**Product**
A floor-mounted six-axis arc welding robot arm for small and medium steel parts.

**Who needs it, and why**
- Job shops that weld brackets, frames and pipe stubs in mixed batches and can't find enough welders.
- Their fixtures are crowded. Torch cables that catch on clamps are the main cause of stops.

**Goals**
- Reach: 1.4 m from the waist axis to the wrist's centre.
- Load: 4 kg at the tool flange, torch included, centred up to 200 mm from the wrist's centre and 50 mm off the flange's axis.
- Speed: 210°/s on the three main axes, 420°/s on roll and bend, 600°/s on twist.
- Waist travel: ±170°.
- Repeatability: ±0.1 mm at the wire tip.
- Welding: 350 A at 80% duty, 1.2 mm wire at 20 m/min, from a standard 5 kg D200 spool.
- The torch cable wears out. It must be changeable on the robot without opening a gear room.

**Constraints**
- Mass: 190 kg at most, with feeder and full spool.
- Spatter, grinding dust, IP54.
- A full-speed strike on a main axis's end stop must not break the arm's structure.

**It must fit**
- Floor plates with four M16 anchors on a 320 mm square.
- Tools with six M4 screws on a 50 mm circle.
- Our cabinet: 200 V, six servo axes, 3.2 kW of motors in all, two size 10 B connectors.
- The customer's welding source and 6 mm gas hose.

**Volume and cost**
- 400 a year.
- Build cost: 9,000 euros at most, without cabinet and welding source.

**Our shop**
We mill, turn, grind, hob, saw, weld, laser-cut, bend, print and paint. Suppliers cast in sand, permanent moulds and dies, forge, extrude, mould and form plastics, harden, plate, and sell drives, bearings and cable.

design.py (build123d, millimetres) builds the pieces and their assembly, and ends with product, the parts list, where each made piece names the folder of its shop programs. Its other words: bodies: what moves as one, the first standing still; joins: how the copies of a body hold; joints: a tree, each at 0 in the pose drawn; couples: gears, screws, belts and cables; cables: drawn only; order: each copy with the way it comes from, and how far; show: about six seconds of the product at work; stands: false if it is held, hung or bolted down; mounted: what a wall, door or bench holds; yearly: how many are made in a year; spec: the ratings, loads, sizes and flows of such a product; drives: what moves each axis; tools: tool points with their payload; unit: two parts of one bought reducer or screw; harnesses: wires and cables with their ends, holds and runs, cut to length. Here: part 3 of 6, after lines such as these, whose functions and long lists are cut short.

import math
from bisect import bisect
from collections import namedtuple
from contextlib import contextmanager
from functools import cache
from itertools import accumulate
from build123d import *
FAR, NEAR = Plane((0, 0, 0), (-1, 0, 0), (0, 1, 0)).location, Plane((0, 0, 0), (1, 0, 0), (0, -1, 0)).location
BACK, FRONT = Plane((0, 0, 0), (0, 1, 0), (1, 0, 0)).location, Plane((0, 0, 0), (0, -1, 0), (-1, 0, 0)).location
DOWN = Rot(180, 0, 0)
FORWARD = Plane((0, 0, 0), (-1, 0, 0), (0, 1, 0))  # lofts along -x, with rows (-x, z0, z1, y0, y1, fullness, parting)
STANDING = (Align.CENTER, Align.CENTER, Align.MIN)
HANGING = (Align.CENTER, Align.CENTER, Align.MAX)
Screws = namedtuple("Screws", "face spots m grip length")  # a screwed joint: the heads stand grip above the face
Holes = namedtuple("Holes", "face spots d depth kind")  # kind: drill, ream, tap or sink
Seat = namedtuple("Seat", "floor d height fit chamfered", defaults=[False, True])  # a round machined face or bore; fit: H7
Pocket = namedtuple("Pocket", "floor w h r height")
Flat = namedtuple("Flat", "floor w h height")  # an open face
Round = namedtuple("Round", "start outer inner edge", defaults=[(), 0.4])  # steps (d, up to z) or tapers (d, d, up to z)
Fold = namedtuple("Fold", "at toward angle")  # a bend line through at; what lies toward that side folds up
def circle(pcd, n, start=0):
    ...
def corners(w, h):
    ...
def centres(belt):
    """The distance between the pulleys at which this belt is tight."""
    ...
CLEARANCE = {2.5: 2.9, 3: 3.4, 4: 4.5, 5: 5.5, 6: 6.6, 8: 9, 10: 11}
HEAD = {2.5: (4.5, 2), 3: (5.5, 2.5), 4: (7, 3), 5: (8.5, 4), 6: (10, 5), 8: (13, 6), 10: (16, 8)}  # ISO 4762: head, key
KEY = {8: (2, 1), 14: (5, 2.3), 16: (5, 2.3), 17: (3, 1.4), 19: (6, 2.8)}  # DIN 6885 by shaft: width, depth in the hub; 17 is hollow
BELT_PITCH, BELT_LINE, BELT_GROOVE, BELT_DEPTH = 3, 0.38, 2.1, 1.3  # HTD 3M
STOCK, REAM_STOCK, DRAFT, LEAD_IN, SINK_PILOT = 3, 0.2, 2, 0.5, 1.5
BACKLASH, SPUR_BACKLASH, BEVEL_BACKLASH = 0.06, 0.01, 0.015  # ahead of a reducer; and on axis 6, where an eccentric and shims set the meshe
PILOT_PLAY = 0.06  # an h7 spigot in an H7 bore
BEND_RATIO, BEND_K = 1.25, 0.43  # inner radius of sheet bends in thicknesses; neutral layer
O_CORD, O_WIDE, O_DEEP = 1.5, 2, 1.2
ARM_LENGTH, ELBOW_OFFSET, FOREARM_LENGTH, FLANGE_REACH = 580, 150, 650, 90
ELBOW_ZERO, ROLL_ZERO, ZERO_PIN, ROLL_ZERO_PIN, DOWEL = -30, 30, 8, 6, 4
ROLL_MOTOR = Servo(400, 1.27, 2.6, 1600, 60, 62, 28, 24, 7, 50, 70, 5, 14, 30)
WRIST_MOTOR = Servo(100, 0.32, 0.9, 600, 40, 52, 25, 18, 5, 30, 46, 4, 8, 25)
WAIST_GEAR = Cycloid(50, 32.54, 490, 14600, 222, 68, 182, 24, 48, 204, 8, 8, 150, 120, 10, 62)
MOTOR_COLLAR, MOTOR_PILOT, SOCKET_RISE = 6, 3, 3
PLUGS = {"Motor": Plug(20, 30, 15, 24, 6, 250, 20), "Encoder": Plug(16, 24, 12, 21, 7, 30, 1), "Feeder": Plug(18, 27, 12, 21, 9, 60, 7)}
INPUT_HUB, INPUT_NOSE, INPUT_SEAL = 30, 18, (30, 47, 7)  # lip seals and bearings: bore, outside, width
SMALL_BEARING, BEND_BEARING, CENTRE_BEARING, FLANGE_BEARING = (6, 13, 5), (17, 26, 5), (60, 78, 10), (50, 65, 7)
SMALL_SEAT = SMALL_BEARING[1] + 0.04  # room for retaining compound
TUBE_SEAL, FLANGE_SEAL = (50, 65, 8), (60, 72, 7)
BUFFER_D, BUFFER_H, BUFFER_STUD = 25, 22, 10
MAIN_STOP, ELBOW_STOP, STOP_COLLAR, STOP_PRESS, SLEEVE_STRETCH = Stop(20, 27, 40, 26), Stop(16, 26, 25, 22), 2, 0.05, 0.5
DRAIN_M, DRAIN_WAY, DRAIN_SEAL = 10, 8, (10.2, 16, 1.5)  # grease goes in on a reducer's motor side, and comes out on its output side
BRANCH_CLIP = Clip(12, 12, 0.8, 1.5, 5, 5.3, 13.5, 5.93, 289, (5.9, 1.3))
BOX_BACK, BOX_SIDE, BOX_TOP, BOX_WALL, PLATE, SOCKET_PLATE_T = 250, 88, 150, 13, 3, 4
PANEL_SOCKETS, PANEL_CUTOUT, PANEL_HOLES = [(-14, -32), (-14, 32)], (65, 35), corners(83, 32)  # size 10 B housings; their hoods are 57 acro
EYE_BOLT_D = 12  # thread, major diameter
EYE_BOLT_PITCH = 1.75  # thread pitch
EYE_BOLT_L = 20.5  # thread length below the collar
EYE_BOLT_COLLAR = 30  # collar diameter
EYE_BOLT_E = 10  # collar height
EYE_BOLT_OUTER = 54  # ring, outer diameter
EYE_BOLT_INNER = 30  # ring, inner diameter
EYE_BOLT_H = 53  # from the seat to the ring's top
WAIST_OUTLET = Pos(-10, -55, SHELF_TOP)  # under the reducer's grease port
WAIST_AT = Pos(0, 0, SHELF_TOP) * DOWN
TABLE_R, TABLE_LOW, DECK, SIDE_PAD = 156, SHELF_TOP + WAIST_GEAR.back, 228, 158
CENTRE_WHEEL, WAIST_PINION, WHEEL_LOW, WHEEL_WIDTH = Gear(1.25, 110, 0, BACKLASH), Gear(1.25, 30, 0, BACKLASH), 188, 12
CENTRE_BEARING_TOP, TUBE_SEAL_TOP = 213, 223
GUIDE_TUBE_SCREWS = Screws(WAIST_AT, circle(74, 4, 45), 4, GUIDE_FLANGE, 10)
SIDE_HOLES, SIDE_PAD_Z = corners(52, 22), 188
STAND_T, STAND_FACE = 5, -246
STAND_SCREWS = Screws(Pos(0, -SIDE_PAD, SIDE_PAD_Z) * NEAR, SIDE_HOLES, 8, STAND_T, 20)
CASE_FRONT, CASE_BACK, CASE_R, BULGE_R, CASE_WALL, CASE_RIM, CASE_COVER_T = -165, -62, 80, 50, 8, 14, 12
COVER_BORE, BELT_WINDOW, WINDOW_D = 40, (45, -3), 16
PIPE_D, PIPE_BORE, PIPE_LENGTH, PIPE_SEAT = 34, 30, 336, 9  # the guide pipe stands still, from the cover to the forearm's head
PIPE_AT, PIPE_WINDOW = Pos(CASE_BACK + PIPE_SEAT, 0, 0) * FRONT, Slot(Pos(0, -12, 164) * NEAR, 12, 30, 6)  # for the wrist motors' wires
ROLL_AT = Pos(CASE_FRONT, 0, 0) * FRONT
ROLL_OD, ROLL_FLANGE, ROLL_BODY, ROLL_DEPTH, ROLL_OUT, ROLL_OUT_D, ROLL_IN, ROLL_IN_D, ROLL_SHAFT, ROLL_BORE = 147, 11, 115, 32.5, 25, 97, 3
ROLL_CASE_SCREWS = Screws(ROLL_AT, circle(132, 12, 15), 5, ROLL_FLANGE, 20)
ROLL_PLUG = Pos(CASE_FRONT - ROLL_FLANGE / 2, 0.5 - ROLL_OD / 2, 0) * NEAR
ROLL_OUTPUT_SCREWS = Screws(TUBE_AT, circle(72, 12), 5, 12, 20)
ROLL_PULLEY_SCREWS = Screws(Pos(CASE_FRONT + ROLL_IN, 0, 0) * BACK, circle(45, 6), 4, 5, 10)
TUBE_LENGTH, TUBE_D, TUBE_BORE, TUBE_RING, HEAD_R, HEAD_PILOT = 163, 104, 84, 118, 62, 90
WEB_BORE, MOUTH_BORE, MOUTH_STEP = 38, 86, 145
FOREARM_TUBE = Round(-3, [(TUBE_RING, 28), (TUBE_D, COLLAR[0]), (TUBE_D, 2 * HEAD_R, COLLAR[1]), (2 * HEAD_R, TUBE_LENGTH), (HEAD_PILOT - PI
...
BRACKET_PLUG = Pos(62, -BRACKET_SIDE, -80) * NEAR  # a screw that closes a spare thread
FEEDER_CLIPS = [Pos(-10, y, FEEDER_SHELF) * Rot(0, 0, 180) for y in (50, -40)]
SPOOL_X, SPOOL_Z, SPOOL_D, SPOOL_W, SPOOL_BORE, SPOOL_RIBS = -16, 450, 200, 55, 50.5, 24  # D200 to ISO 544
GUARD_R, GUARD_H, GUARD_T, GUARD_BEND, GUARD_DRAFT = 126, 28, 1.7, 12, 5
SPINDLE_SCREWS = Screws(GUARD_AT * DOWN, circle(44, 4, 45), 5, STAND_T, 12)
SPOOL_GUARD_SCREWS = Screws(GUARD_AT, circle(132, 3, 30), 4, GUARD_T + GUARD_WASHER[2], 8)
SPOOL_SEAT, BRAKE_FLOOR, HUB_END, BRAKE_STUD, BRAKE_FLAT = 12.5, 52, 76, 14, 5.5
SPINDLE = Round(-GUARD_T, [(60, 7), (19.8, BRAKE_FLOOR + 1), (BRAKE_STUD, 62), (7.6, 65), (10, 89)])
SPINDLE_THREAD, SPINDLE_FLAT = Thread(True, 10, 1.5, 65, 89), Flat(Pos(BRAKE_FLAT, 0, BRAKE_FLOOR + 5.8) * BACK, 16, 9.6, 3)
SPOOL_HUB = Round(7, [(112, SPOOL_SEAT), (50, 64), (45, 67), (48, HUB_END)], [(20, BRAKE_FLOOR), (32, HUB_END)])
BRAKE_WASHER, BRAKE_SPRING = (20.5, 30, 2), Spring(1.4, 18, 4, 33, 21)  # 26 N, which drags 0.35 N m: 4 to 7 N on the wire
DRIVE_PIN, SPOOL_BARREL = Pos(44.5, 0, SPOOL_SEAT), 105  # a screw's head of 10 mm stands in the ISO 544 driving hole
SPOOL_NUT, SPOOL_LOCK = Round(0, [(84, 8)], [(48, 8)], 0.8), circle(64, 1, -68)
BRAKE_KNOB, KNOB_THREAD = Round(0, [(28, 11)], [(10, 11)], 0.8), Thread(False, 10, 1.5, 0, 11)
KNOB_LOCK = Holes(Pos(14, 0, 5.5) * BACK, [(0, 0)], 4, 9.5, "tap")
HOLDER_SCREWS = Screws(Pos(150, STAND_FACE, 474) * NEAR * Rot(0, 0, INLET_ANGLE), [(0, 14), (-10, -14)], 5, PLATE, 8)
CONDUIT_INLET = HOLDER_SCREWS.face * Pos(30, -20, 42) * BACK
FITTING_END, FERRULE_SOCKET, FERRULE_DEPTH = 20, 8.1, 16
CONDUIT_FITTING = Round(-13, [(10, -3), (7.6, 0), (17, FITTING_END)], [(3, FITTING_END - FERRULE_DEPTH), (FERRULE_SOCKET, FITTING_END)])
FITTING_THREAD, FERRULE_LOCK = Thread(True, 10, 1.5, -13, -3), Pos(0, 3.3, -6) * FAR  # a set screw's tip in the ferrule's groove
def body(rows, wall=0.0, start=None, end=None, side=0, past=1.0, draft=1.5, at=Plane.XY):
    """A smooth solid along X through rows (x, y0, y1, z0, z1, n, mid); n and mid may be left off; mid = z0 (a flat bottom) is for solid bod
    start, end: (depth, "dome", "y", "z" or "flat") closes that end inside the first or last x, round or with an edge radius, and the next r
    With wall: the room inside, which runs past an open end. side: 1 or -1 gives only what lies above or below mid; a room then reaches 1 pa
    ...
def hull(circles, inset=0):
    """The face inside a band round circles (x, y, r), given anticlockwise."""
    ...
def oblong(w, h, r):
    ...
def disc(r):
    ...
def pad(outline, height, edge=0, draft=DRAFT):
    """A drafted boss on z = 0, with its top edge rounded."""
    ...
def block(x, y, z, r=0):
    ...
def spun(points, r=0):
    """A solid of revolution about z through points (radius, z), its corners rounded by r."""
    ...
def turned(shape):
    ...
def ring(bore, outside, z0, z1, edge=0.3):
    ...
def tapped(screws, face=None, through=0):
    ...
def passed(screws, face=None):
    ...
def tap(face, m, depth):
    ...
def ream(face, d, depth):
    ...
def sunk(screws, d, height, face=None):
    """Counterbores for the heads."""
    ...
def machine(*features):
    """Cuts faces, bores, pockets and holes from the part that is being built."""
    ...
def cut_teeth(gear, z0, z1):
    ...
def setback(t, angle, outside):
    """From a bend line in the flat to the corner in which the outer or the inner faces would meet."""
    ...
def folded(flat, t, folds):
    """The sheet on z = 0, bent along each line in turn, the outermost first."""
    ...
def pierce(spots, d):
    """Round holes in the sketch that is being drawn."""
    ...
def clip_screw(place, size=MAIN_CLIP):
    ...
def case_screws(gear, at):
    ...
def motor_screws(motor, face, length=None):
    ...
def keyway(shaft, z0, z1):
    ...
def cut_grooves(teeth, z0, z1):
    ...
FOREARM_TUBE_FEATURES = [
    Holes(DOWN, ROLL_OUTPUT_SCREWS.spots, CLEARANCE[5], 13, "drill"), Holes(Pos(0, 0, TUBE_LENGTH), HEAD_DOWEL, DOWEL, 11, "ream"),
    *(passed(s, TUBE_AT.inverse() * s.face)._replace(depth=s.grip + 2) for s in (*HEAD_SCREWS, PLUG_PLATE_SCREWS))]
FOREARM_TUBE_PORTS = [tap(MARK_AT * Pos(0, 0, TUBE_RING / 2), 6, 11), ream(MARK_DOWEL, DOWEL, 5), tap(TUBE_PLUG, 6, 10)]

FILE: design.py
@cache
def make_forearm_tube():
    with BuildPart() as tube:
        add(turned(FOREARM_TUBE))
        machine(*FOREARM_TUBE_FEATURES, *FOREARM_TUBE_PORTS)
    return tube.part


@cache
def make_guide_pipe():
    """It keeps the torch cable off the reducer's fast input, and apart from the wrist's plugs, motors and belts."""
    with BuildPart() as pipe:
        Cylinder(PIPE_D / 2, PIPE_LENGTH, align=STANDING)
        Hole(PIPE_BORE / 2)
        machine(PIPE_WINDOW)
    return pipe.part


@cache
def make_pipe_bush():
    """It centres the guide pipe in the forearm tube's web, whose bore is turned with the reducer's pilot."""
    return turned(PIPE_BUSH)


@cache
def make_exit_bush():
    """A bell mouth in the forearm's head. It turns on the guide pipe's front end, and shuts the room round it."""
    return turned(EXIT_BUSH)


TAB_BACK = setback(PLUG_PLATE_T, 90, True)
PLUG_PLATE_FOLDS = [Fold((TAB_BACK - SCREW_TAB[0], 0), (-1, 0), -90), Fold((TIE_TAB[0] - TAB_BACK, 0), (1, 0), -90)]
PLUG_PLATE_FEATURES = [tapped(PLUG_PLATE_SCREWS, PLUG_PLATE_AT.inverse() * PLUG_PLATE_SCREWS.face, PLUG_PLATE_T)]


def plug_plate_flat():
    with BuildSketch() as flat:
        Circle(MOUTH_BORE / 2 - 0.2)
        for side, (r, length) in ((-1, SCREW_TAB), (1, TIE_TAB)):
            root, tip = r - (BEND_RATIO + 1) * PLUG_PLATE_T - 0.5, r + length + PLUG_PLATE_T - 2 * TAB_BACK
            with Locations((side * (root + tip) / 2, 0)):
                Rectangle(tip - root, MOUTH_BORE, mode=Mode.SUBTRACT)
                Rectangle(tip - root, TAB_W)
        fillet(flat.vertices().group_by(Axis.X)[0] + flat.vertices().group_by(Axis.X)[-1], 3)
        with Locations((tip - 8, 0)):
            SlotOverall(6, 3, 90, mode=Mode.SUBTRACT)  # for the tie at the coil's end
        pierce([(0, 0)], PIPE_D + 3)
        for family, angle in WRIST_PLUGS.values():
            with PolarLocations(PLUG_PCD / 2, 1, 180 - angle):
                RectangleRounded(*PLUG_CUTOUTS[family], 0.5, mode=Mode.SUBTRACT)
    return flat.sketch


@cache
def make_plug_plate():
    """It carries the four sockets of the wrist motors, and the end of their coil."""
    with BuildPart() as plate:
        add(folded(plug_plate_flat(), PLUG_PLATE_T, PLUG_PLATE_FOLDS))
        machine(*PLUG_PLATE_FEATURES)
    return plate.part


def zero_block_flat():
    width, _, top = MARK_BLOCK
    with BuildSketch() as flat:
        RectangleRounded(width, top, 4, align=(Align.CENTER, Align.MIN))
        Circle(TUBE_RING / 2, mode=Mode.SUBTRACT)
    return flat.sketch


MARK_SCREWS = Screws(MARK_AT * Pos(0, 0, TUBE_RING / 2), [(0, 0)], 6, 21, 30)
ZERO_BLOCK_FEATURES = [*sunk(MARK_SCREWS, 11, 6, Pos(0, 0, -1) * MARK_SCREWS.face), passed(MARK_SCREWS, Pos(0, 0, -1) * MARK_SCREWS.face),
                       ream(Pos(0, 0, -1) * MARK_DOWEL * Pos(0, 0, 28), DOWEL, 30), Holes(Pos(0, 0, MARK_BLOCK[1]), MARK_HOLE, ROLL_ZERO_PIN, 21, "ream")]


@cache
def make_zero_block():
    """It guides the gauge pin of axis 4 into the elbow housing."""
    with BuildPart() as mark:
        extrude(zero_block_flat(), MARK_BLOCK[1])
        machine(*ZERO_BLOCK_FEATURES)
    return mark.part


def forearm_head():
    length = HEAD_BACK - HEAD_FRONT
    with BuildPart() as head:
        with BuildSketch(Plane.XZ) as half:
            Polygon((0, -STOCK - 2), (HEAD_R, 1 - STOCK), (HEAD_R, 22), (HEAD_R - 12, length - 1), (0, length + 2), align=None)
            fillet([v for v in half.vertices() if v.X > 1 and v.Y > 0], 12)
        revolve(axis=Axis.Z)
    return Pos(HEAD_BACK, 0, 0) * FRONT * head.part

def forearm_skin():
    joint = SLOPE * Pos(0, CASE_JOINT + 2, 0) * NEAR
    with BuildPart() as forearm:
        add(joint * pad(hull(BELT_CASE), CASE_JOINT + 2 - CASE_INNER, 10))
        add(joint * Pos(0, 0, 5) * pad(disc(BEND_OD / 2 + 6), CASE_JOINT - 1 - CASE_INNER + 2, 1))
        add(SLOPE * Pos(HUMP_AT, CASE_INNER + 6, 0) * NEAR * pad(oblong(*HUMP, 12), CASE_INNER + 6 - HUMP_END, 8, 1))
        add(forearm_head())
        add(body(WEB, at=FORWARD))
    return forearm.part


def forearm_rooms(reach=0):
    """The cable way with the motor room, and the belt room."""
    r, floor, front = CABLE_EXIT / 2, HEAD_BACK - HEAD_FLOOR - 2, HEAD_BACK - HEAD_FRONT
    with BuildPart() as room:
        head, cored = Pos(HEAD_BACK, 0, 0) * FRONT, EXIT_BORE / 2 - STOCK
        add(head * spun([(0, -6 - reach), (TUBE_BORE / 2, -6 - reach), (TUBE_BORE / 2, floor), (cored, floor), (cored, front + 8), (0, front + 8)], 3))
        add(head * spun([(0, front + 1), (r, front + 1), (r - 8, front + 40), (0, front + 40)]))
        add(SLOPE * Pos(HUMP_AT, CASE_JOINT + 3 + reach, 0) * NEAR * pad(oblong(*MOTOR_ROOM, 6), CASE_JOINT + reach - HUMP_END - 3, 3, 0))
        with BuildSketch(Plane.XZ.offset(-PLUG_ROOM_Y[1])) as plugs:
            Polygon(*PLUG_ROOM, align=None)
            fillet(plugs.vertices(), 6)
        extrude(amount=PLUG_ROOM_Y[1] - PLUG_ROOM_Y[0])
    belts = SLOPE * Pos(0, CASE_JOINT + 3, 0) * NEAR * pad(hull([(106, 0, 28), (140, 0, 30)]), CASE_JOINT - CASE_INNER - 4, 5, 3)
    return [room.part, belts]


FOREARM_FEATURES = [
    Flat(SIDE_COVER_SCREWS.face * Pos(-127, 0), 336, 100, 4), tapped(SIDE_COVER_SCREWS),
    Pocket(SLOPE * Pos(HUMP_AT, WRIST_MOTOR_FACE, 0) * FAR, MOTOR_ROOM[0] + 2, MOTOR_PLATE[1] + 2, 7, 17), *(tapped(s) for s in MOTOR_PLATE_SCREWS),
    *LEAD_GROOVES, Seat(BEND_CASE_SCREWS.face * Pos(0, 0, BEND_BEARING[2] + 0.1) * DOWN, BEND_BEARING[1], BEND_BEARING[2] + 0.1, True),
    *sunk(BEND_CASE_SCREWS, 6.5, 4), Seat(BEND_CASE_SCREWS.face * Pos(0, 0, -1), BEND_RELIEF, 9), passed(BEND_CASE_SCREWS),
    Seat(SLOPE * Pos(0, CASE_INNER - 2, 0) * NEAR, BEND_OD + 14, 4),
    Seat(BEND_CASE_SCREWS.face * DOWN, BEND_OD, BEND_OUT_Y + BEND_LENGTH - CASE_INNER + 2, True),
    Seat(FOREARM_PLUG, 13, 6), tap(FOREARM_PLUG, 6, 10),
    Seat(HEAD_FACE, 2 * HEAD_R + 4, 5), Seat(HEAD_FACE * Pos(0, 0, -5), HEAD_PILOT, 5, True),
    Seat(Pos(HEAD_FLOOR, 0, 0) * BACK, EXIT_BUSH.outer[0][0] + 2, 4), Seat(Pos(HEAD_FRONT - 2, 0, 0) * BACK, EXIT_BORE, EXIT_LENGTH + 2, True),
    Holes(HEAD_FACE, HEAD_DOWEL, DOWEL, 5, "ream"), ream(Pos(BEND_ZERO - FOREARM_LENGTH, CASE_INNER, 0) * NEAR, DOWEL, 10)]
HEAD_PORTS = [*(tap(place, 6, 8) for place in HEAD_PLUGS), *(tap(s.face * Pos(0, 0, 1), s.m, 13) for s in HEAD_SCREWS)]


@cache
def make_forearm():
    with BuildPart() as forearm:
        add(forearm_skin())
        add(forearm_rooms(), mode=Mode.SUBTRACT)
        machine(*FOREARM_FEATURES, *HEAD_PORTS)
    return forearm.part


def side_cover_skin():
    return Pos(0, 0, -2) * Rot(0, 0, 180) * pad(hull(BELT_CASE), SIDE_COVER_H + 2, 13, 4)


def side_cover_room(reach=0):
    with BuildPart() as room:
        add(Pos(0, 0, -2) * Rot(0, 0, 180) * pad(hull(BELT_CASE, SIDE_COVER_WALL + 0.5), SIDE_COVER_H + 2 - SIDE_COVER_WALL, 9, 4))
        add([Pos(x, y, SIDE_COVER_H) * DOWN * pad(disc(11.5), SIDE_COVER_H + 3) for x, y in SIDE_COVER_SCREWS.spots], mode=Mode.SUBTRACT)
        extrude(room.faces().sort_by(Axis.Z)[0], 1 + reach)
    return room.part


SIDE_COVER_FEATURES = [Flat(DOWN * Pos(-127, 0), 336, 100, 4), *sunk(SIDE_COVER_SCREWS, 14, SIDE_COVER_H, Pos()), passed(SIDE_COVER_SCREWS, Pos())]


@cache
def make_side_cover():
    with BuildPart() as cover:
        add(side_cover_skin())
        add(side_cover_room(), mode=Mode.SUBTRACT)
        machine(*SIDE_COVER_FEATURES)
    return cover.part


# ================================================================ wrist
def wrist_housing_skin():
    floor = Pos(0, 0, RING_LOW - 2)
    with BuildPart() as housing:
        with BuildSketch(Plane.XZ.offset(-CHEEK_OUT - 6)):
            add(hull([(0, 0, CHEEK_R + 0.5), (-26.5, RING_LOW - 4, 4), (26.5, RING_LOW - 4, 4)]))
        extrude(amount=CHEEK_OUT - CHEEK_IN + 12)
        add(floor * Pos(0, (CHEEK_IN + CHEEK_OUT) / 2) * pad(oblong(90, CHEEK_OUT - CHEEK_IN + 7, 4), 104, 0, 1), mode=Mode.INTERSECT)
        add(floor * pad(hull(RING_OUTLINE), RING_TOP - RING_LOW + 3.5, 4, 1))
        add(Pos(0, CHEEK_OUT - 4, 20) * pad(oblong(16, 12, 3), BEND_ZERO - 14, 2, 1))  # the ear for the gauge pin
    return housing.part


WRIST_HOUSING_FEATURES = [
    Flat(Pos(0, CHEEK_OUT, -11) * FAR, 70, 124, 4), Seat(Pos(0, BEND_OUT_Y, 0) * FAR, BEND_OUT_D, CHEEK_OUT - BEND_OUT_Y, True),
    Seat(Pos(0, 58, 0) * FAR, 20, 8), tap(SLEEVE_LOCK, 4, 17), ream(Pos(0, CHEEK_OUT, BEND_ZERO) * FAR, DOWEL, 11),
    Pocket(CAP_SCREWS.face * Pos(0, -2), 84, 76, 11, 4), Seat(BEND_OUTPUT_SCREWS.face * Pos(0, 0, 5), GEAR_ROOM, BEND_OUT_Y - 5 - CHEEK_IN, True),
    Holes(Pos(0, BEND_OUT_Y, 0) * FAR, BEND_OUTPUT_SCREWS.spots, CLEARANCE[3], 6, "drill"), tapped(CAP_SCREWS),
    Flat(SEAL_COVER_SCREWS.face * Pos(0, -12), 96, 120, 4), Seat(Pos(0, 0, SLEEVE_FLOOR) * DOWN, 80, SLEEVE_FLOOR - RING_LOW),
    Pocket(SLEEVE_AT * Pos(0, -3), 24, 31, 7, SLEEVE_FLOOR - RING_LOW), ream(SLEEVE_AT, SLEEVE_BORE, 41), tapped(SLEEVE_CLAMP),
    tapped(SEAL_COVER_SCREWS), Holes(SEAL_COVER_SCREWS.face, TWIST_ZERO, DOWEL, 8, "ream"),
    Pocket(Pos(0, CHEEK_IN - 45, RING_TOP - BEARING_NIP), 104, 89, 9, 3),
    Seat(Pos(0, 0, BEARINGS_LOW), FLANGE_BEARING[1], RING_TOP - BEARINGS_LOW, True, False),
    Seat(Pos(0, 0, RING_TOP - 0.9), FLANGE_BEARING[1] + 0.4, 0.6), Seat(Pos(0, 0, BEARINGS_LOW - 3), RETAINER[0], 3), tapped(RETAINER_SCREWS),
    Seat(RING_PLUG, 12, 3), tap(RING_PLUG, 4, 7.2)]


@cache
def make_wrist_housing():
    with BuildPart() as housing:
        add(wrist_housing_skin())
        machine(*WRIST_HOUSING_FEATURES)
    return housing.part


def seal_cover_flat():
    with BuildSketch() as flat:
        add(hull(RING_OUTLINE), rotation=180)
        pierce([(0, 0)], FLANGE_SEAL[0] + 3)
    return flat.sketch


SEAL_COVER_FEATURES = [Seat(Pos(0, 0, SEAL_COVER_T - 8), FLANGE_SEAL[1], 8, True), *sunk(SEAL_COVER_SCREWS, 6.5, 4, Pos()), passed(SEAL_COVER_SCREWS, Pos()),
                       Holes(Pos(0, 0, SEAL_COVER_T), TWIST_ZERO, DOWEL + 0.5, SEAL_COVER_T + 0.5, "drill")]


@cache
def make_seal_cover():
    with BuildPart() as cover:
        extrude(seal_cover_flat(), SEAL_COVER_T)
        machine(*SEAL_COVER_FEATURES)
    return cover.part


def bearing_retainer_flat():
    bore, outside, end = RETAINER
    with BuildSketch() as flat:
        Circle(outside / 2)
        Circle(bore / 2, mode=Mode.SUBTRACT)
        with Locations((0, end)):
            Rectangle(outside, outside, align=(Align.CENTER, Align.MIN), mode=Mode.SUBTRACT)
        fillet(flat.vertices().group_by(Axis.Y)[-1], 2)
        pierce(RETAINER_SCREWS.spots, CLEARANCE[3])
    return flat.sketch


@cache
def make_bearing_retainer():
    with BuildPart() as retainer:
        extrude(bearing_retainer_flat(), PLATE)
    return retainer.part


GEAR_CAP_FEATURES = [passed(CAP_SCREWS, Pos())]


@cache
def make_gear_cap():
    with BuildPart() as cap:
        add(turned(GEAR_CAP))
        machine(*GEAR_CAP_FEATURES)
    return cap.part


HOLLOW_FLANGE_FEATURES = [tapped(TOOL_SCREWS), Holes(TOOL_FACE, TOOL_DOWELS, DOWEL, 7, "ream")]


@cache
def make_hollow_flange():
    with BuildPart() as flange:
        add(turned(HOLLOW_FLANGE))
        cut_teeth(RING_WHEEL, *RING_TEETH)
        machine(*HOLLOW_FLANGE_FEATURES)
    return flange.part


@cache
def make_flange_nut():
    with BuildPart() as nut:
        add(turned(FLANGE_NUT))
        machine(NUT_PINS)
    return nut.part


@cache
def make_cable_bush():
    """Lines the flange, so that the torch cable slides on plastic."""
    return turned(CABLE_BUSH)


@cache
def make_pinion_sleeve():
    with BuildPart() as sleeve:
        add(turned(PINION_SLEEVE))
        with BuildSketch(Plane.XY.offset(SLEEVE_FLOOR - SLEEVE_SHIM)):
            Circle(SLEEVE_D)
            pierce([(SLEEVE_THROW, 0)], SLEEVE_D)
        extrude(amount=-SLEEVE_FLOOR, mode=Mode.SUBTRACT)
        machine(SLEEVE_FLAT)
    return sleeve.part


@cache
def make_pinion_shaft():
    with BuildPart() as shaft:
        add(turned(PINION_SHAFT))
        cut_teeth(RING_PINION, PINION_SHAFT.start, RING_TEETH[1])
        machine(PINION_PIN)
    return shaft.part


@cache
def make_twist_shaft():
    with BuildPart() as shaft:
        add(turned(TWIST_SHAFT))
        machine(TWIST_PINS)
    return shaft.part


# ================================================================ torch
def tool_holes(z):
    return Holes(Pos(0, 0, z) * DOWN, TOOL_SCREWS.spots, SCREW_BUSH.outer[0][0] + 0.1, 5.5, "drill")


INSULATOR_FEATURES = [tool_holes(0), Holes(DOWN, TOOL_DOWELS, DOWEL + 0.2, 5.5, "drill")]
TORCH_MOUNT_HOLES = [tool_holes(4), tapped(SENSOR_SCREWS, Pos(0, 0, MOUNT_END)), Holes(LEAD_HOLE, [(0, 0)], 8, 8, "drill"),
                     Holes(Pos(0, 0, 4) * DOWN, TOOL_DOWELS, DOWEL, 5.5, "ream")]


@cache
def make_torch_insulator():
    with BuildPart() as insulator:
        add(turned(INSULATOR))
        machine(*INSULATOR_FEATURES)
    return insulator.part


@cache
def make_torch_mount():
    with BuildPart() as mount:
        add(turned(TORCH_MOUNT))
        machine(MOUNT_WINDOW, *TORCH_MOUNT_HOLES)
    return mount.part


def neck_tube(outside, bore, start=0, beyond=0):
    """A tube on the neck's centre line, from start to so far beyond the neck's end."""
    with BuildPart() as tube:
        with BuildLine(Plane.XZ) as path:
            Line((0, start), (0, NECK_IN))
            arc = JernArc((0, NECK_IN), (0, 1), NECK_R, -NECK_ANGLE)
            Line(arc @ 1, arc @ 1 + (arc % 1) * (NECK_OUT + beyond))
        with BuildSketch(Plane.XY.offset(start)):
            Circle(outside / 2)
            Circle(bore / 2, mode=Mode.SUBTRACT)
        sweep(path=path.line)
    return tube.part


@cache
def make_torch_neck():
    with BuildPart() as neck:
        add(neck_tube(NECK_D, NECK_D - 2 * NECK_WALL))
        with Locations(NECK_END):
            Cylinder(TIP_BODY_THREADS[0].d / 2, NECK_TAP, align=HANGING, mode=Mode.SUBTRACT)  # M10 x 1 for the tip body
        machine(NECK_DIMPLE)
    return neck.part


@cache
def make_tip_body():
    with BuildPart() as holder:
        add(turned(TIP_BODY))
        machine(GAS_PORTS, *TIP_BODY_FLATS)
    return holder.part


@cache
def make_nozzle():
    return turned(NOZZLE)


# ================================================================ feeder bracket and spool stand
BRACKET_AT = Pos(0, 0, FEEDER_SHELF - BRACKET_T)
BRACKET_BACK = setback(BRACKET_T, 90, True)
BRACKET_LINES = (CASE_BACK + CASE_COVER_T + BRACKET_BACK, BRACKET_BACK - BRACKET_SIDE)
BRACKET_FOLDS = [Fold((0, BRACKET_LINES[1]), (0, -1), -90), Fold((BRACKET_LINES[0], 0), (-1, 0), 90)]
FEEDER_HOLES = [(FEEDER_BOLTS.face.position.X + x, FEEDER_BOLTS.face.position.Y) for x, _ in FEEDER_BOLTS.spots]


def feeder_bracket_flat():
    def wall(y, z):  # a point of the upright flange, laid flat
        return BRACKET_LINES[0] + BRACKET_BACK - (z - FEEDER_SHELF + BRACKET_T), y

    def skirt(x, z):  # a point of the hanging flange, laid flat
        return x, BRACKET_LINES[1] + BRACKET_BACK + z - FEEDER_SHELF

    edge, valve = 13 - BRACKET_SIDE, VALVE_SCREWS.face.position
    with BuildSketch() as flat:
        Polygon(wall(edge, 50), (-3, edge), (-3, edge + 8), (4, edge + 8), skirt(4, -80), skirt(50, -92), skirt(54, -124), skirt(90, -124), skirt(94, -90),
                skirt(BRACKET_END + 6, -78),
                (BRACKET_END + 6, 26), (40, 26), (10, BRACKET_SIDE), wall(BRACKET_SIDE, -40), wall(12, 12), wall(6, 50), align=None)
        fillet(flat.vertices(), 3)
        pierce([wall(*spot) for spot in BRACKET_SCREWS.spots], 7)
        pierce([skirt(valve.X + x, valve.Z) for x, _ in VALVE_SCREWS.spots], 5)
        with Locations(wall(8, 0)):
            SlotOverall(60, 44, 90, mode=Mode.SUBTRACT)  # the cables' way into axis 4
        with Locations(*FEEDER_HOLES):
            SlotCenterToCenter(10, CLEARANCE[10], mode=Mode.SUBTRACT)  # the feeder slides to set the torch cable's slack
    return flat.sketch


BRACKET_FEATURES = [tap(BRACKET_AT.inverse() * clip_screw(clip, BRANCH_CLIP), 5, BRACKET_T) for clip in FEEDER_CLIPS]
BRACKET_FEATURES += [tap(BRACKET_AT.inverse() * BRACKET_PLUG, 6, BRACKET_T)]


@cache
def make_feeder_bracket():
    with BuildPart() as bracket:
        add(folded(feeder_bracket_flat(), BRACKET_T, BRACKET_FOLDS))
        machine(*BRACKET_FEATURES)
    return bracket.part


def feeder_insulator_flat():
    with BuildSketch() as flat:
        with Locations((88, -13)):
            RectangleRounded(166, 72, 5)
        pierce(FEEDER_HOLES, CLEARANCE[10])
    return flat.sketch


@cache
def make_feeder_insulator():
    with BuildPart() as plate:
        extrude(feeder_insulator_flat(), FEEDER_SEAT - FEEDER_SHELF)
    return plate.part


STAND_KNEE, STAND_ANGLE = 48, 45
STAND_STEP = -STAND_FACE - SIDE_PAD - STAND_T
STAND_SLANT = STAND_STEP / math.sin(math.radians(STAND_ANGLE)) - setback(STAND_T, STAND_ANGLE, True) - setback(STAND_T, STAND_ANGLE, False)
STAND_LOSS = STAND_SLANT - STAND_STEP / math.tan(math.radians(STAND_ANGLE)) - setback(STAND_T, STAND_ANGLE, True) - setback(STAND_T, STAND_ANGLE, False)
STAND_FOLDS = [Fold((0, STAND_KNEE + STAND_SLANT), (0, 1), -STAND_ANGLE), Fold((0, STAND_KNEE), (0, 1), STAND_ANGLE)]
STAND_FEATURES = [tapped(s, STAND_SCREWS.face.inverse() * s.face, STAND_T) for s in (HOLDER_SCREWS, SPOOL_GUARD_SCREWS)]


def spool_stand_flat():
    def upper(x, z):  # a point of the upper plate, laid flat
        return x, z - SIDE_PAD_Z + STAND_LOSS

    with BuildSketch() as flat:
        Polygon((-52, -24), (42, -24), upper(42, 432), upper(169, 446), upper(166, 509), upper(-86, 493), upper(-86, 470), upper(-52, 420), align=None)
        fillet(flat.vertices(), 8)
        pierce(SIDE_HOLES, CLEARANCE[8])
        pierce([upper(SPOOL_X + x, SPOOL_Z + z) for x, z in SPINDLE_SCREWS.spots], 6)
    return flat.sketch


@cache
def make_spool_stand():
    with BuildPart() as stand:
        add(folded(spool_stand_flat(), STAND_T, STAND_FOLDS))
        machine(*STAND_FEATURES)
    return stand.part


INLET_SPOT = (HOLDER_SCREWS.face.inverse() * CONDUIT_INLET).position
HOLDER_LINE = INLET_SPOT.X - setback(PLATE, 90, True)
HOLDER_FOLDS = [Fold((HOLDER_LINE, 0), (1, 0), 90)]


def conduit_holder_flat():
    eye = HOLDER_LINE + INLET_SPOT.Z - setback(PLATE, 90, True)
    with BuildSketch() as flat:
        Polygon((-22, -26), (10, -44), (eye + 16, -44), (eye + 16, 0), (HOLDER_LINE + 12, 26), (-14, 26), align=None)
        fillet(flat.vertices(), 5)
        pierce(HOLDER_SCREWS.spots, CLEARANCE[5])
        pierce([(eye, INLET_SPOT.Y)], 10.5)
    return flat.sketch


@cache
def make_conduit_holder():
    with BuildPart() as holder:
        add(folded(conduit_holder_flat(), PLATE, HOLDER_FOLDS))
    return holder.part


def ferrule_lock(mouth):
    return tap(mouth * FERRULE_LOCK * Pos(0, 0, 5.2), 4, 5)


FITTING_LOCK = ferrule_lock(Pos(0, 0, FITTING_END))


@cache
def make_conduit_fitting():
    """Of plastic: the wire that runs through it is at welding voltage."""
    with BuildPart() as fitting:
        add(turned(CONDUIT_FITTING))
        machine(FITTING_LOCK)
    return fitting.part


GUARD_HOLE = Seat(Pos(0, 0, -0.5), SPINDLE.outer[0][0] + 2, GUARD_T + 1)  # the spindle stands on the steel
GUARD_FEATURES = [Holes(Pos(0, 0, GUARD_T), SPOOL_GUARD_SCREWS.spots, 5, GUARD_T + 1, "drill")]


def guard_dish(inset, height):
    """What lies within the guard's outside, less inset all round."""
    lean = math.radians(GUARD_DRAFT)
    wall = [(GUARD_R - inset / math.cos(lean) + (z - GUARD_H) * math.tan(lean), z) for z in (inset, height)]
    with BuildPart() as dish:
        add(spun([(0, inset), *wall, (0, height)]))
        fillet(dish.edges().sort_by(Axis.Z)[0], GUARD_BEND - inset)
    return dish.part


@cache
def make_spool_guard():
    """Of plastic: a slack turn of the live wire may lie against it."""
    with BuildPart() as guard:
        add(guard_dish(0, GUARD_H))
        add(guard_dish(GUARD_T, GUARD_H + 1), mode=Mode.SUBTRACT)
        machine(GUARD_HOLE, *GUARD_FEATURES)
    return guard.part


SPINDLE_FEATURES = [tapped(SPINDLE_SCREWS, Pos(0, 0, SPINDLE.start) * DOWN, SPINDLE.outer[0][1] - SPINDLE.start)]
SPOOL_HUB_FEATURES = [Holes(DRIVE_PIN, [(0, 0)], 6.1, SPOOL_SEAT - SPOOL_HUB.start + 0.5, "drill")]
SPOOL_NUT_FEATURES = [Holes(Pos(0, 0, 8), SPOOL_LOCK, 6, 8, "tap")]


@cache
def make_spool_spindle():
    with BuildPart() as spindle:
        add(turned(SPINDLE))
        machine(SPINDLE_FLAT, *SPINDLE_FEATURES)
    return spindle.part


@cache
def make_spool_hub():
    with BuildPart() as spool_hub:
        add(turned(SPOOL_HUB))
        machine(*SPOOL_HUB_FEATURES)
    return spool_hub.part


def keyed_washer_flat():
    with BuildSketch() as flat:
        Circle(BRAKE_WASHER[1] / 2)
        pierce([(0, 0)], BRAKE_STUD + 0.4)
        with Locations((BRAKE_FLAT + 0.2, 0)):
            Rectangle(4, BRAKE_STUD, align=(Align.MIN, Align.CENTER))
    return flat.sketch


@cache
def make_keyed_washer():
    """It slides on the spindle's flat, so that the brake turns neither spring nor knob."""
    with BuildPart() as washer:
        extrude(keyed_washer_flat(), PLATE)
    return washer.part


@cache
def make_spool_nut():
    with BuildPart() as nut:
        add(turned(SPOOL_NUT))
        machine(*SPOOL_NUT_FEATURES)
    return nut.part


@cache
def make_brake_knob():
    with BuildPart() as knob:
        add(turned(BRAKE_KNOB))
        machine(KNOB_LOCK)
    return knob.part


# ================================================================ bought: standard parts
def hexagon(across, z0, z1, mode=Mode.ADD):
    extrude(Face(Wire.make_polygon([(x, y, z0) for x, y in circle(across / math.cos(math.pi / 6), 6)])), z1 - z0, dir=(0, 0, 1), mode=mode)


@cache
def make_cap_screw(m, length):
    with BuildPart() as screw:
        add(turned(Round(-length, [(m, 0), (HEAD[m][0], m)], (), m / 10)))
        hexagon(HEAD[m][1], 0.45 * m, m, Mode.SUBTRACT)
    return screw.part


@cache
def make_set_screw(m, length):
    with BuildPart() as screw:
        add(ring(0, m, -length, 0, 0.12 * m))
        hexagon(m / 2, -1.5, 0, Mode.SUBTRACT)
    return screw.part


@cache
def make_nut(m, across, height):
    with BuildPart() as nut:
        hexagon(across, 0, height)
        Hole(m / 2)
    return nut.part


@cache
def make_washer(bore, outside, t):
    return ring(bore, outside, 0, t, 0.1)


@cache
def make_dowel(d, length):
    return ring(0, d, 0, length, 0.4)


@cache
def make_spring_pin():
    d, length = CROSS_PIN
    with BuildPart() as pin:
        add(ring(d - 0.8, d, -length, 0, 0.15))
        add(block((-0.12, 0.12), (-d, 0), (-length, 0)), mode=Mode.SUBTRACT)
    return pin.part


@cache
def make_spring(size):
    with BuildPart() as spring:
        Cylinder(size.outer / 2, size.fitted, align=STANDING)
        Hole(size.outer / 2 - size.wire)
    return spring.part

@cache
def make_shoulder_screw():
    d, length = FEED_AXLE
    with BuildPart() as screw:
        add(turned(Round(AXLE_THREAD.z0, [(AXLE_THREAD.d, AXLE_THREAD.z1), (3.9, 0), (d - 0.02, length), (10, length + 4.5)], (), 0.3)))
        hexagon(3, length + 2, length + 4.5, Mode.SUBTRACT)
    return screw.part


@cache
def make_eye_bolt():
    wire = (EYE_BOLT_OUTER - EYE_BOLT_INNER) / 2
    middle = EYE_BOLT_H - EYE_BOLT_OUTER / 2
    with BuildPart() as bolt:
        Cylinder(EYE_BOLT_D / 2, EYE_BOLT_L, align=(Align.CENTER, Align.CENTER, Align.MAX))
        chamfer(bolt.faces().sort_by(Axis.Z)[0].edges(), EYE_BOLT_PITCH * 0.6)
        # the collar rises as a cone into the ring
        Cylinder(EYE_BOLT_COLLAR / 2, 0.45 * EYE_BOLT_E, align=(Align.CENTER, Align.CENTER, Align.MIN))
        with Locations((0, 0, 0.45 * EYE_BOLT_E)):
            Cone(0.49 * EYE_BOLT_COLLAR, 0.28 * wire, 0.55 * EYE_BOLT_E, align=(Align.CENTER, Align.CENTER, Align.MIN))
        with Locations(Location((0, 0, middle), (90, 0, 0))):
            Torus(EYE_BOLT_OUTER / 2 - wire / 2, wire / 2)
    return bolt.part


@cache
def make_o_ring(bore):
    with BuildPart() as o_ring:
        Torus((bore + O_CORD) / 2, O_CORD / 2)
    return o_ring.part


@cache
def make_lip_seal(bore, outside, width):
    a, b = bore / 2, outside / 2
    return spun([(a + 1, 0), (b, 0), (b, width), (b - 1.5, width), (b - 1.5, 1.5), (a + 2.2, 1.5), (a + 2.2, width - 1), (a + 0.8, width - 1), (a, width - 2),
                 (a, width - 2.5)])


@cache
def make_sealed_bearing(size, inner):
    bore, outside, width = size
    land, track = round(bore + 0.32 * (outside - bore), 1), outside - 2
    if inner:  # with its row of balls
        return turned(Round(0, [(land, 1.5), (track, width - 1.5), (land, width)], [(bore, width)], 0.15))
    return turned(Round(0, [(outside, width)], [(land + 0.4, 1.48), (track + 0.04, width - 1.48), (land + 0.4, width)], 0.15))


@cache
def make_thin_bearing(size, part, angular=False):
    bore, outside, width = size
    pitch, ball = (bore + outside) / 2, (outside - bore) / 4
    with BuildPart() as bearing:
        if part == "balls":
            add(ring(pitch - 0.35 * ball, pitch + 0.35 * ball, width / 2 - 0.2 * ball, width / 2 + 0.6 * ball, 0.1))
            with Locations((0, 0, width / 2)), PolarLocations(pitch / 2, 20):
                Sphere(ball / 2, rotation=(0, 90, 0))
        else:
            add(ring(bore, pitch - 0.6 * ball, 0, width) if part == "inner ring" else ring(pitch + 0.6 * ball, outside, 0, width))
            with Locations((0, 0, width / 2)):
                Torus(pitch / 2, 0.51 * ball, mode=Mode.SUBTRACT)
            if angular:  # the outer ring has its shoulder on the upper side only
                Cylinder(pitch / 2 + 0.47 * ball, width / 2, align=STANDING, mode=Mode.SUBTRACT)
    return bearing.part


@cache
def make_buffer():
    return turned(Round(-BUFFER_STUD, [(8, 0), (BUFFER_D, BUFFER_H - 3), (BUFFER_D, BUFFER_D - 5, BUFFER_H)]))


@cache
def make_stop_sleeve(size):
    return ring(size.d - SLEEVE_STRETCH, size.sleeve, STOP_COLLAR, STOP_COLLAR + size.length, 0.8)


@cache
def make_grease_nipple():
    with BuildPart() as nipple:
        add(spun([(0, 3), (1.25, 3), (1.25, -5.5), (2.4, -5.5), (3, -4.9), (3, 3), (2.45, 4.4), (2.45, 5.8), (3.25, 6.8), (3.25, 7.9), (1.6, 10.5), (1, 10.5),
                  (1, 10), (0, 10)]))
        with BuildSketch():
            RegularPolygon(3.5, 6, major_radius=False, rotation=30)
            Circle(1.25, mode=Mode.SUBTRACT)
        extrude(amount=3)
        with Locations((0, 0, 9.6)):
            Sphere(0.9)  # the ball that closes it
    return nipple.part


@cache
def make_grommet():
    return turned(Round(-8.5, [(7.6, 9.2, -6.8), (8, 0), (10, 1.2)], [(5.6, 1.2)], 0.2))


@cache
def make_window_plug():
    return turned(Round(-8, [(WINDOW_D - 0.6, WINDOW_D + 0.3, -5), (WINDOW_D + 0.3, 0), (20, 2)], [(11, 0)]))


def clip_centre(size):
    return size.d / 2 + size.liner + size.band


@cache
def make_clip_band(size):
    t, high, end = size.band, clip_centre(size), size.screw + size.width / 2
    r, bend, upper = high - t / 2, 1.5 + t / 2, 1.5 * t + 0.2
    fall = math.degrees(math.asin((high - upper - bend) / (r + bend)))
    knee = (r + bend) * math.cos(math.radians(fall))
    with BuildPart() as band:
        with BuildLine(Plane.XZ) as path:
            Line((end, t / 2), (0, t / 2))
            CenterArc((0, high), r, -90, -270 - fall)
            CenterArc((knee, upper + bend), bend, 180 - fall, 90 + fall)
            Line((knee, upper), (end, upper))
        with BuildSketch(Plane((end, 0, t / 2), (0, 1, 0), (-1, 0, 0))):
            Rectangle(size.width, t)
        sweep(path=path.line)
        with Locations((size.screw, 0)):
            Cylinder(size.hole / 2, 10, mode=Mode.SUBTRACT)
        fillet(band.edges().filter_by(Axis.Z).group_by(Axis.X)[-1], 0.4 * size.width)
    return band.part


@cache
def make_clip_liner(size):
    with BuildPart() as liner:
        with BuildSketch(Plane.YZ) as channel:  # a channel that grips the band's edges
            with Locations((0, (size.band + size.liner - 0.8) / 2)):
                Rectangle(size.width + 2.4, size.band + size.liner + 0.8)
            with Locations((0, size.band / 2)):
                Rectangle(size.width + 0.1, size.band + 0.1, mode=Mode.SUBTRACT)
            with Locations((0, -0.5)):
                Rectangle(size.width - 4, 1.2, mode=Mode.SUBTRACT)
        extrude(amount=size.run)
        revolve(channel.sketch, axis=Axis((0, 0, clip_centre(size)), (0, 1, 0)), revolution_arc=size.arc)
        split(bisect_by=Plane.XY)
    return liner.part


# ================================================================ bought: motors, reducers, belts and gears
def motor_case(motor, z0, z1):
    """The motor's section: a square whose corners are scooped for the screws."""
    with BuildSketch(Plane.XY.offset(z0)) as outline:
        Rectangle(motor.frame, motor.frame)
        chamfer(outline.vertices(), 0.2 * motor.frame)
        pierce(circle(motor.pcd, 4, 45), HEAD[motor.m][0] + 2)
    extrude(outline.sketch, z1 - z0)


def motor_sockets(motor):
    """The faces of the power and the encoder socket; a wrist motor has one outlet for both its leads."""
    if motor is WRIST_MOTOR:
        return [Pos(0, motor.frame / 2 + 4, 11 - motor.stator) * FAR]
    return [Pos(0, motor.frame / 2 + SOCKET_RISE, 16 - motor.stator) * FAR,
            Pos(0, 0.42 * motor.frame + SOCKET_RISE, -motor.stator - motor.brake - motor.encoder / 2) * FAR]


def plug_screws(kind, socket):
    size = PLUGS[kind]
    return Screws(socket, circle(size.length - 6, 2, 90), 2.5, size.height, 20 if size.height > 12 else 16)


def plug_socket(kind, socket, height):
    """Adds a plug's socket to the part that is being built."""
    extrude(socket * oblong(*PLUGS[kind][:2], 3), -height)
    machine(tapped(plug_screws(kind, socket)))


@cache
def make_motor_stator(motor):
    socket = motor_sockets(motor)[0]
    with BuildPart() as stator:
        extrude(oblong(motor.frame, motor.frame, motor.frame / 14), -motor.flange)
        Cylinder((motor.pilot - PILOT_PLAY) / 2, MOTOR_PILOT, align=STANDING)
        motor_case(motor, -motor.stator, -motor.flange)
        add(turned(Round(-motor.stator - 1, [(0.46 * motor.frame + 1, -motor.flange - 4), (motor.shaft + 4.06, 4)])), mode=Mode.SUBTRACT)
        machine(passed(motor_screws(motor, DOWN)))
        if motor is WRIST_MOTOR:
            add(socket * block((-4, 4), (-8.5, 8.5), (-7, 0)))
            add(socket * block((-2.7, 2.7), (-7.1, 7.1), (-4.6, 0)), mode=Mode.SUBTRACT)
        else:
            plug_socket("Motor", socket, 6)
    return stator.part


def shaft_key(shaft, z0, z1):
    width, depth = KEY[shaft]
    return block((shaft / 2 - 1, shaft / 2 + depth - 0.2), (-width / 2, width / 2), (z0, z1))


def shaft_end(motor):
    """The motors of the main axes are tapped for their gear's screw."""
    return [tap(Pos(0, 0, motor.reach), 5, 16)] * (motor.frame > ROLL_MOTOR.frame)


@cache
def make_motor_rotor(motor):
    disc_z = -motor.stator - 8
    with BuildPart() as rotor:
        add(turned(Round(-motor.stator - motor.brake - 6,
                         [(motor.shaft, disc_z), (0.6 * motor.frame, disc_z + 4), (motor.shaft, 2 - motor.stator), (0.46 * motor.frame, -motor.flange - 4.05),
                          (motor.shaft + 4, MOTOR_COLLAR), (motor.shaft, motor.reach)])))
        add(shaft_key(motor.shaft, MOTOR_COLLAR + 3, motor.reach - 3))
        machine(*shaft_end(motor))
    return rotor.part


@cache
def make_motor_brake(motor):
    low = -motor.stator - motor.brake
    with BuildPart() as brake:
        motor_case(motor, low, -motor.stator)
        add(turned(Round(low - 1, [(motor.shaft + 0.06, -motor.stator - 8.2), (0.6 * motor.frame + 1, -motor.stator - 3.8),
                                   (motor.shaft + 2, 1 - motor.stator)])), mode=Mode.SUBTRACT)
    return brake.part


@cache
def make_motor_encoder(motor):
    back = Pos(0, 0, -motor.stator - motor.brake) * DOWN
    with BuildPart() as encoder:
        add(back * pad(oblong(0.84 * motor.frame, 0.84 * motor.frame, 0.3 * motor.frame), motor.encoder, motor.frame / 20))
        add(back * pad(disc(0.26 * motor.frame), motor.encoder - 4), mode=Mode.SUBTRACT)
        for socket in motor_sockets(motor)[1:]:
            plug_socket("Encoder", socket, 9)
    return encoder.part


@cache
def make_plug(kind):
    width, length, height, nose, *_ = PLUGS[kind]
    with BuildPart() as plug:
        add(pad(oblong(width, length, 3), height, 0, 0))
        add(Pos(0, 0, height / 2) * BACK * turned(Round(0, [(height - 2.4, nose - 8), (height - 1, nose - 3), (height - 1, height - 3, nose)])))
        machine(passed(plug_screws(kind, Pos())))
    return plug.part


def output_holes(gear):
    holes = [Holes(Pos(), circle(gear.out_pcd, 9), gear.out_m, 2 * gear.out_m + 1, "tap")]
    return holes + [tapped(GUIDE_TUBE_SCREWS, Pos())] * (gear is WAIST_GEAR)


def carrier_steps(gear, play):
    """The carrier with its two main bearings and the lobed discs between them."""
    d, race = gear.out + 2 * play, gear.out + 8 + 2 * play
    return [(d, 12 - gear.length - play), (race, 22 - gear.length + play), (d, -22 - play), (race, -12 + play)]


@cache
def make_reducer_case(gear):
    with BuildPart() as case:
        add(turned(Round(9 - gear.length, [(gear.body - PILOT_PLAY, -gear.back), (gear.od, -gear.front), (gear.body, -8)],
                         [*carrier_steps(gear, 0.05), (gear.out + 0.1, -8)], 0.6)))
        machine(passed(case_screws(gear, Pos())))
    return case.part


@cache
def make_reducer_carrier(gear):
    with BuildPart() as carrier:
        add(turned(Round(-gear.length, [*carrier_steps(gear, 0), (gear.out, -7), (gear.out - PILOT_PLAY, 0)], [(gear.bore, 0)], 0.6)))
        machine(*output_holes(gear))
        if gear is WAIST_GEAR:
            machine(Seat(WAIST_AT.inverse() * WAIST_OUTLET, DRAIN_WAY, gear.length))
    return carrier.part


@cache
def make_input_gear(motor):
    with BuildPart() as gear:
        add(turned(Round(MOTOR_COLLAR, [(INPUT_HUB, motor.reach + 4), (18, motor.reach + INPUT_NOSE)],
                         [(motor.shaft, motor.reach + 1), (CLEARANCE[5], motor.reach + INPUT_NOSE)])))
        keyway(motor.shaft, 0, motor.reach)
    return gear.part


@cache
def make_centre_gear():
    bore, _, width = CENTRE_BEARING
    steps = [(bore, WHEEL_LOW), (CENTRE_WHEEL.module * (CENTRE_WHEEL.teeth + 2), WHEEL_LOW + WHEEL_WIDTH), (bore + 5, CENTRE_BEARING_TOP - width),
             (bore, CENTRE_BEARING_TOP)]
    with BuildPart() as gear:
        add(Pos(0, 0, -WHEEL_LOW) * turned(Round(164, [(WAIST_GEAR.bore - 0.1, 178), *steps], [(TUBE_SEAL[0] + 3, CENTRE_BEARING_TOP)])))
        cut_teeth(CENTRE_WHEEL, 0, WHEEL_WIDTH)
    return gear.part


ROLL_PORT = tap(ROLL_AT.inverse() * ROLL_PLUG, 5, 10)


@cache
def make_roll_reducer_housing():
    with BuildPart() as housing:
        add(turned(Round(-ROLL_DEPTH, [(ROLL_BODY - PILOT_PLAY, 0), (ROLL_OD, ROLL_FLANGE), (ROLL_BODY, ROLL_OUT - 4)],
                         [(ROLL_SHAFT + 0.1, 2), (ROLL_OUT_D + 0.1, ROLL_OUT - 4)], 0.8)))
        machine(passed(ROLL_CASE_SCREWS, Pos()), Seat(ROLL_PORT.face, 9, 1), ROLL_PORT)
    return housing.part


ROLL_OUTPUT_HOLES, ROLL_INPUT_HOLES = tapped(ROLL_OUTPUT_SCREWS, Pos(0, 0, ROLL_OUT)), tapped(ROLL_PULLEY_SCREWS, Pos(0, 0, -ROLL_IN) * DOWN)
BEND_OUTPUT_HOLES, BEND_CASE_HOLES = tapped(BEND_OUTPUT_SCREWS, Pos()), tapped(BEND_CASE_SCREWS, Pos(0, 0, -BEND_LENGTH) * DOWN)
BEND_INNER = BEND_BEARING[2] - BEND_OUT_LENGTH


@cache
def make_roll_reducer_output():
    with BuildPart() as output:
        add(turned(Round(2.05, [(ROLL_OUT_D, ROLL_OUT - 3.5), (ROLL_OUT_D - PILOT_PLAY, ROLL_OUT)], [(ROLL_SHAFT + 0.9, ROLL_OUT)], 0.5)))
        machine(ROLL_OUTPUT_HOLES)
    return output.part


@cache
def make_roll_wave_generator():
    with BuildPart() as shaft:
        add(turned(Round(-ROLL_IN, [(ROLL_IN_D, -ROLL_DEPTH - 0.4), (ROLL_SHAFT, ROLL_OUT - 1)], [(ROLL_BORE, ROLL_OUT - 1)])))
        machine(ROLL_INPUT_HOLES)
    return shaft.part


@cache
def make_bend_reducer_housing():
    with BuildPart() as housing:
        add(turned(Round(-BEND_LENGTH, [(BEND_OD - PILOT_PLAY, -4)], [(BEND_RELIEF, -BEND_OUT_LENGTH - 0.05), (BEND_OUT_D + 0.1, -4)], 0.6)))
        machine(BEND_CASE_HOLES)
    return housing.part


@cache
def make_bend_reducer_output():
    seat = BEND_OUT_Y - PINION_Y - BEVEL_BACK - SMALL_BEARING[2]
    with BuildPart() as output:
        add(turned(Round(-BEND_OUT_LENGTH, [(BEND_OUT_D, -3), (BEND_OUT_D - PILOT_PLAY, 0)],
                         [(BEND_BEARING[1], BEND_INNER), (BEND_RELIEF, BEND_INNER + 0.5), (11, seat), (SMALL_SEAT, 0)])))
        machine(BEND_OUTPUT_HOLES)
    return output.part


@cache
def make_bend_wave_generator():
    """A 61803 on each side of its cam takes the pull of both belts: one sits in the forearm, and one in the reducer's output."""
    with BuildPart() as shaft:
        add(turned(Round(-BEND_SHAFT_END, [(BEND_SHAFT, -BEND_LENGTH), (BEND_SHOULDER, 2 - BEND_LENGTH), (BEND_RELIEF - 0.1, -BEND_OUT_LENGTH - 2),
                                           (BEND_SHOULDER, -BEND_OUT_LENGTH), (BEND_SHAFT, BEND_INNER)],
                         [(SMALL_SEAT, SMALL_BEARING[2] - BEND_SHAFT_END), (11, BEND_INNER)], 0.3)))
        add(Rot(0, 0, 180) * shaft_key(BEND_SHAFT, SMALL_BEARING[2] - BEND_SHAFT_END, -BEND_LENGTH - BEND_BEARING[2] - 0.5))
    return shaft.part


def belt_middle(pulley):
    return pulley.hub_length + 1.5 + pulley.belt / 2


def pulley_lock(pulley):
    """A keyed hub is tapped for a set screw, square to the key, or between the teeth if it is short; the others are drilled through for a cross pin."""
    d, z = (pulley.hub, pulley.hub_length / 2) if pulley.hub_length > 5 else (pulley.teeth * BELT_PITCH / math.pi - 2 * BELT_LINE, pulley.hub_length + 3)
    side = Pos(d / 2, 0, z) * BACK
    if pulley.bore in KEY:
        return tap(Rot(0, 0, 90) * side, 3, (d - pulley.bore) / 2 + 0.5)
    return Holes(side, [(0, 0)], CROSS_PIN[0], d, "drill")


@cache
def make_pulley(pulley):
    d, end = pulley.teeth * BELT_PITCH / math.pi - 2 * BELT_LINE, pulley.hub_length + pulley.belt + 3
    low, top = pulley.hub_length + (pulley.flanges > 0), end - (pulley.flanges > 1)
    steps = [(pulley.hub, pulley.hub_length), *[(d + 4, low)] * (pulley.flanges > 0), (d, top), *[(d + 4, end)] * (pulley.flanges > 1)]
    with BuildPart() as wheel:
        add(turned(Round(0, steps, [(pulley.bore, end)], 0.2 if pulley.flanges > 1 else 0.5)))
        cut_grooves(pulley.teeth, low, top)
        machine(pulley_lock(pulley))
        if pulley.bore in KEY:
            keyway(pulley.bore, 0, end)
    return wheel.part


@cache
def make_belt(belt):
    rounds = [(x, 0, n * BELT_PITCH / math.tau) for x, n in ((0, belt.driven), (centres(belt), belt.driver))]
    line = hull(rounds).outer_wire()
    tooth = [(-0.95, BELT_LINE), (-0.45, BELT_LINE + 1.05), (0.45, BELT_LINE + 1.05), (0.95, BELT_LINE)]
    spots = [(((k + 0.5) * BELT_PITCH + along) / (belt.teeth * BELT_PITCH), depth) for k in range(belt.teeth) for along, depth in tooth]
    inside = Wire.make_polygon([line @ s + Vector(0, 0, depth).cross(line % s) for s, depth in spots])
    with BuildPart() as loop:
        extrude(Pos(0, 0, -belt.width / 2) * Face(hull(rounds, -0.8).outer_wire(), [inside]), belt.width, dir=(0, 0, 1))
    return loop.part


BEVEL_LOCK = Holes(Pos(BEVEL_HUB, 0, BEVEL_PIN) * BACK, [(0, 0)], CROSS_PIN[0], 2 * BEVEL_HUB, "drill")


@cache
def make_bevel_gear(teeth, mate, phase):
    """A straight bevel gear with its apex at the origin and its hub toward +z; phase is in tooth pitches."""
    m, cone, pressure = BEVEL_MODULE, math.atan2(teeth, mate), math.radians(20)
    far, hub = m * math.hypot(teeth, mate) / 2, BEVEL_HUB
    near, shift = far - BEVEL_FACE, math.copysign(0.3, mate - teeth)
    base, root, tip = math.asin(math.sin(cone) * math.cos(pressure)), cone + (shift - 1.2) * m / far, cone + (shift + 0.95) * m / far

    def unwound(angle):
        angle = max(angle, base)
        return math.acos(min(math.cos(angle) / math.cos(base), 1)) / math.sin(base) - math.acos(min(math.tan(base) / math.tan(angle), 1))

    def point(distance, angle, turn=0):
        return Vector(math.sin(angle) * math.cos(turn), math.sin(angle) * math.sin(turn), math.cos(angle)) * distance

    half = (math.pi / 2 + 2 * shift * math.tan(pressure) - BEVEL_BACKLASH / m) / teeth + unwound(cone)
    angles = [root + (tip + 0.01 - root) * k / 5 for k in range(6)]
    flanks = [(a, s * (math.pi / teeth - half + unwound(a))) for s in (1, -1) for a in angles[::s]]
    gap = Solid.make_loft([Wire.make_polygon([point(d / point(1, a, t).dot(point(1, cone)), a, t) for a, t in flanks]) for d in (near - 1, far + 1)], True)
    rim = [(p.X, p.Z) for p in (point(far, root - 0.04), point(far, tip), point(near, tip), point(near, root - 0.04))]
    with BuildPart() as gear:
        add(spun([(3, BEVEL_BACK - SHIM), (hub, BEVEL_BACK - SHIM), (hub, rim[0][1] + 0.1), *rim, (3, rim[-1][1])]))
        add([Rot(0, 0, 360 * (k + phase) / teeth) * gap for k in range(teeth)], mode=Mode.SUBTRACT)
        machine(BEVEL_LOCK)
    return gear.part


# ================================================================ bought: sockets, feeder, sensor and spool
@cache
def make_socket_housing():
    with BuildPart() as housing:
        extrude(oblong(93, 43, 4), 4)
        extrude(oblong(73, 43, 6), 28)
        extrude(oblong(*PANEL_CUTOUT, 3), 28, mode=Mode.SUBTRACT)
        with Locations(*(Pos(x, y, 18) for x, y in corners(44, 45))):
            Cylinder(3.5, 6, rotation=(90, 0, 0))  # pegs for the hood's levers
        machine(Holes(Pos(0, 0, 4), PANEL_HOLES, CLEARANCE[4], 5, "drill"))
    return housing.part
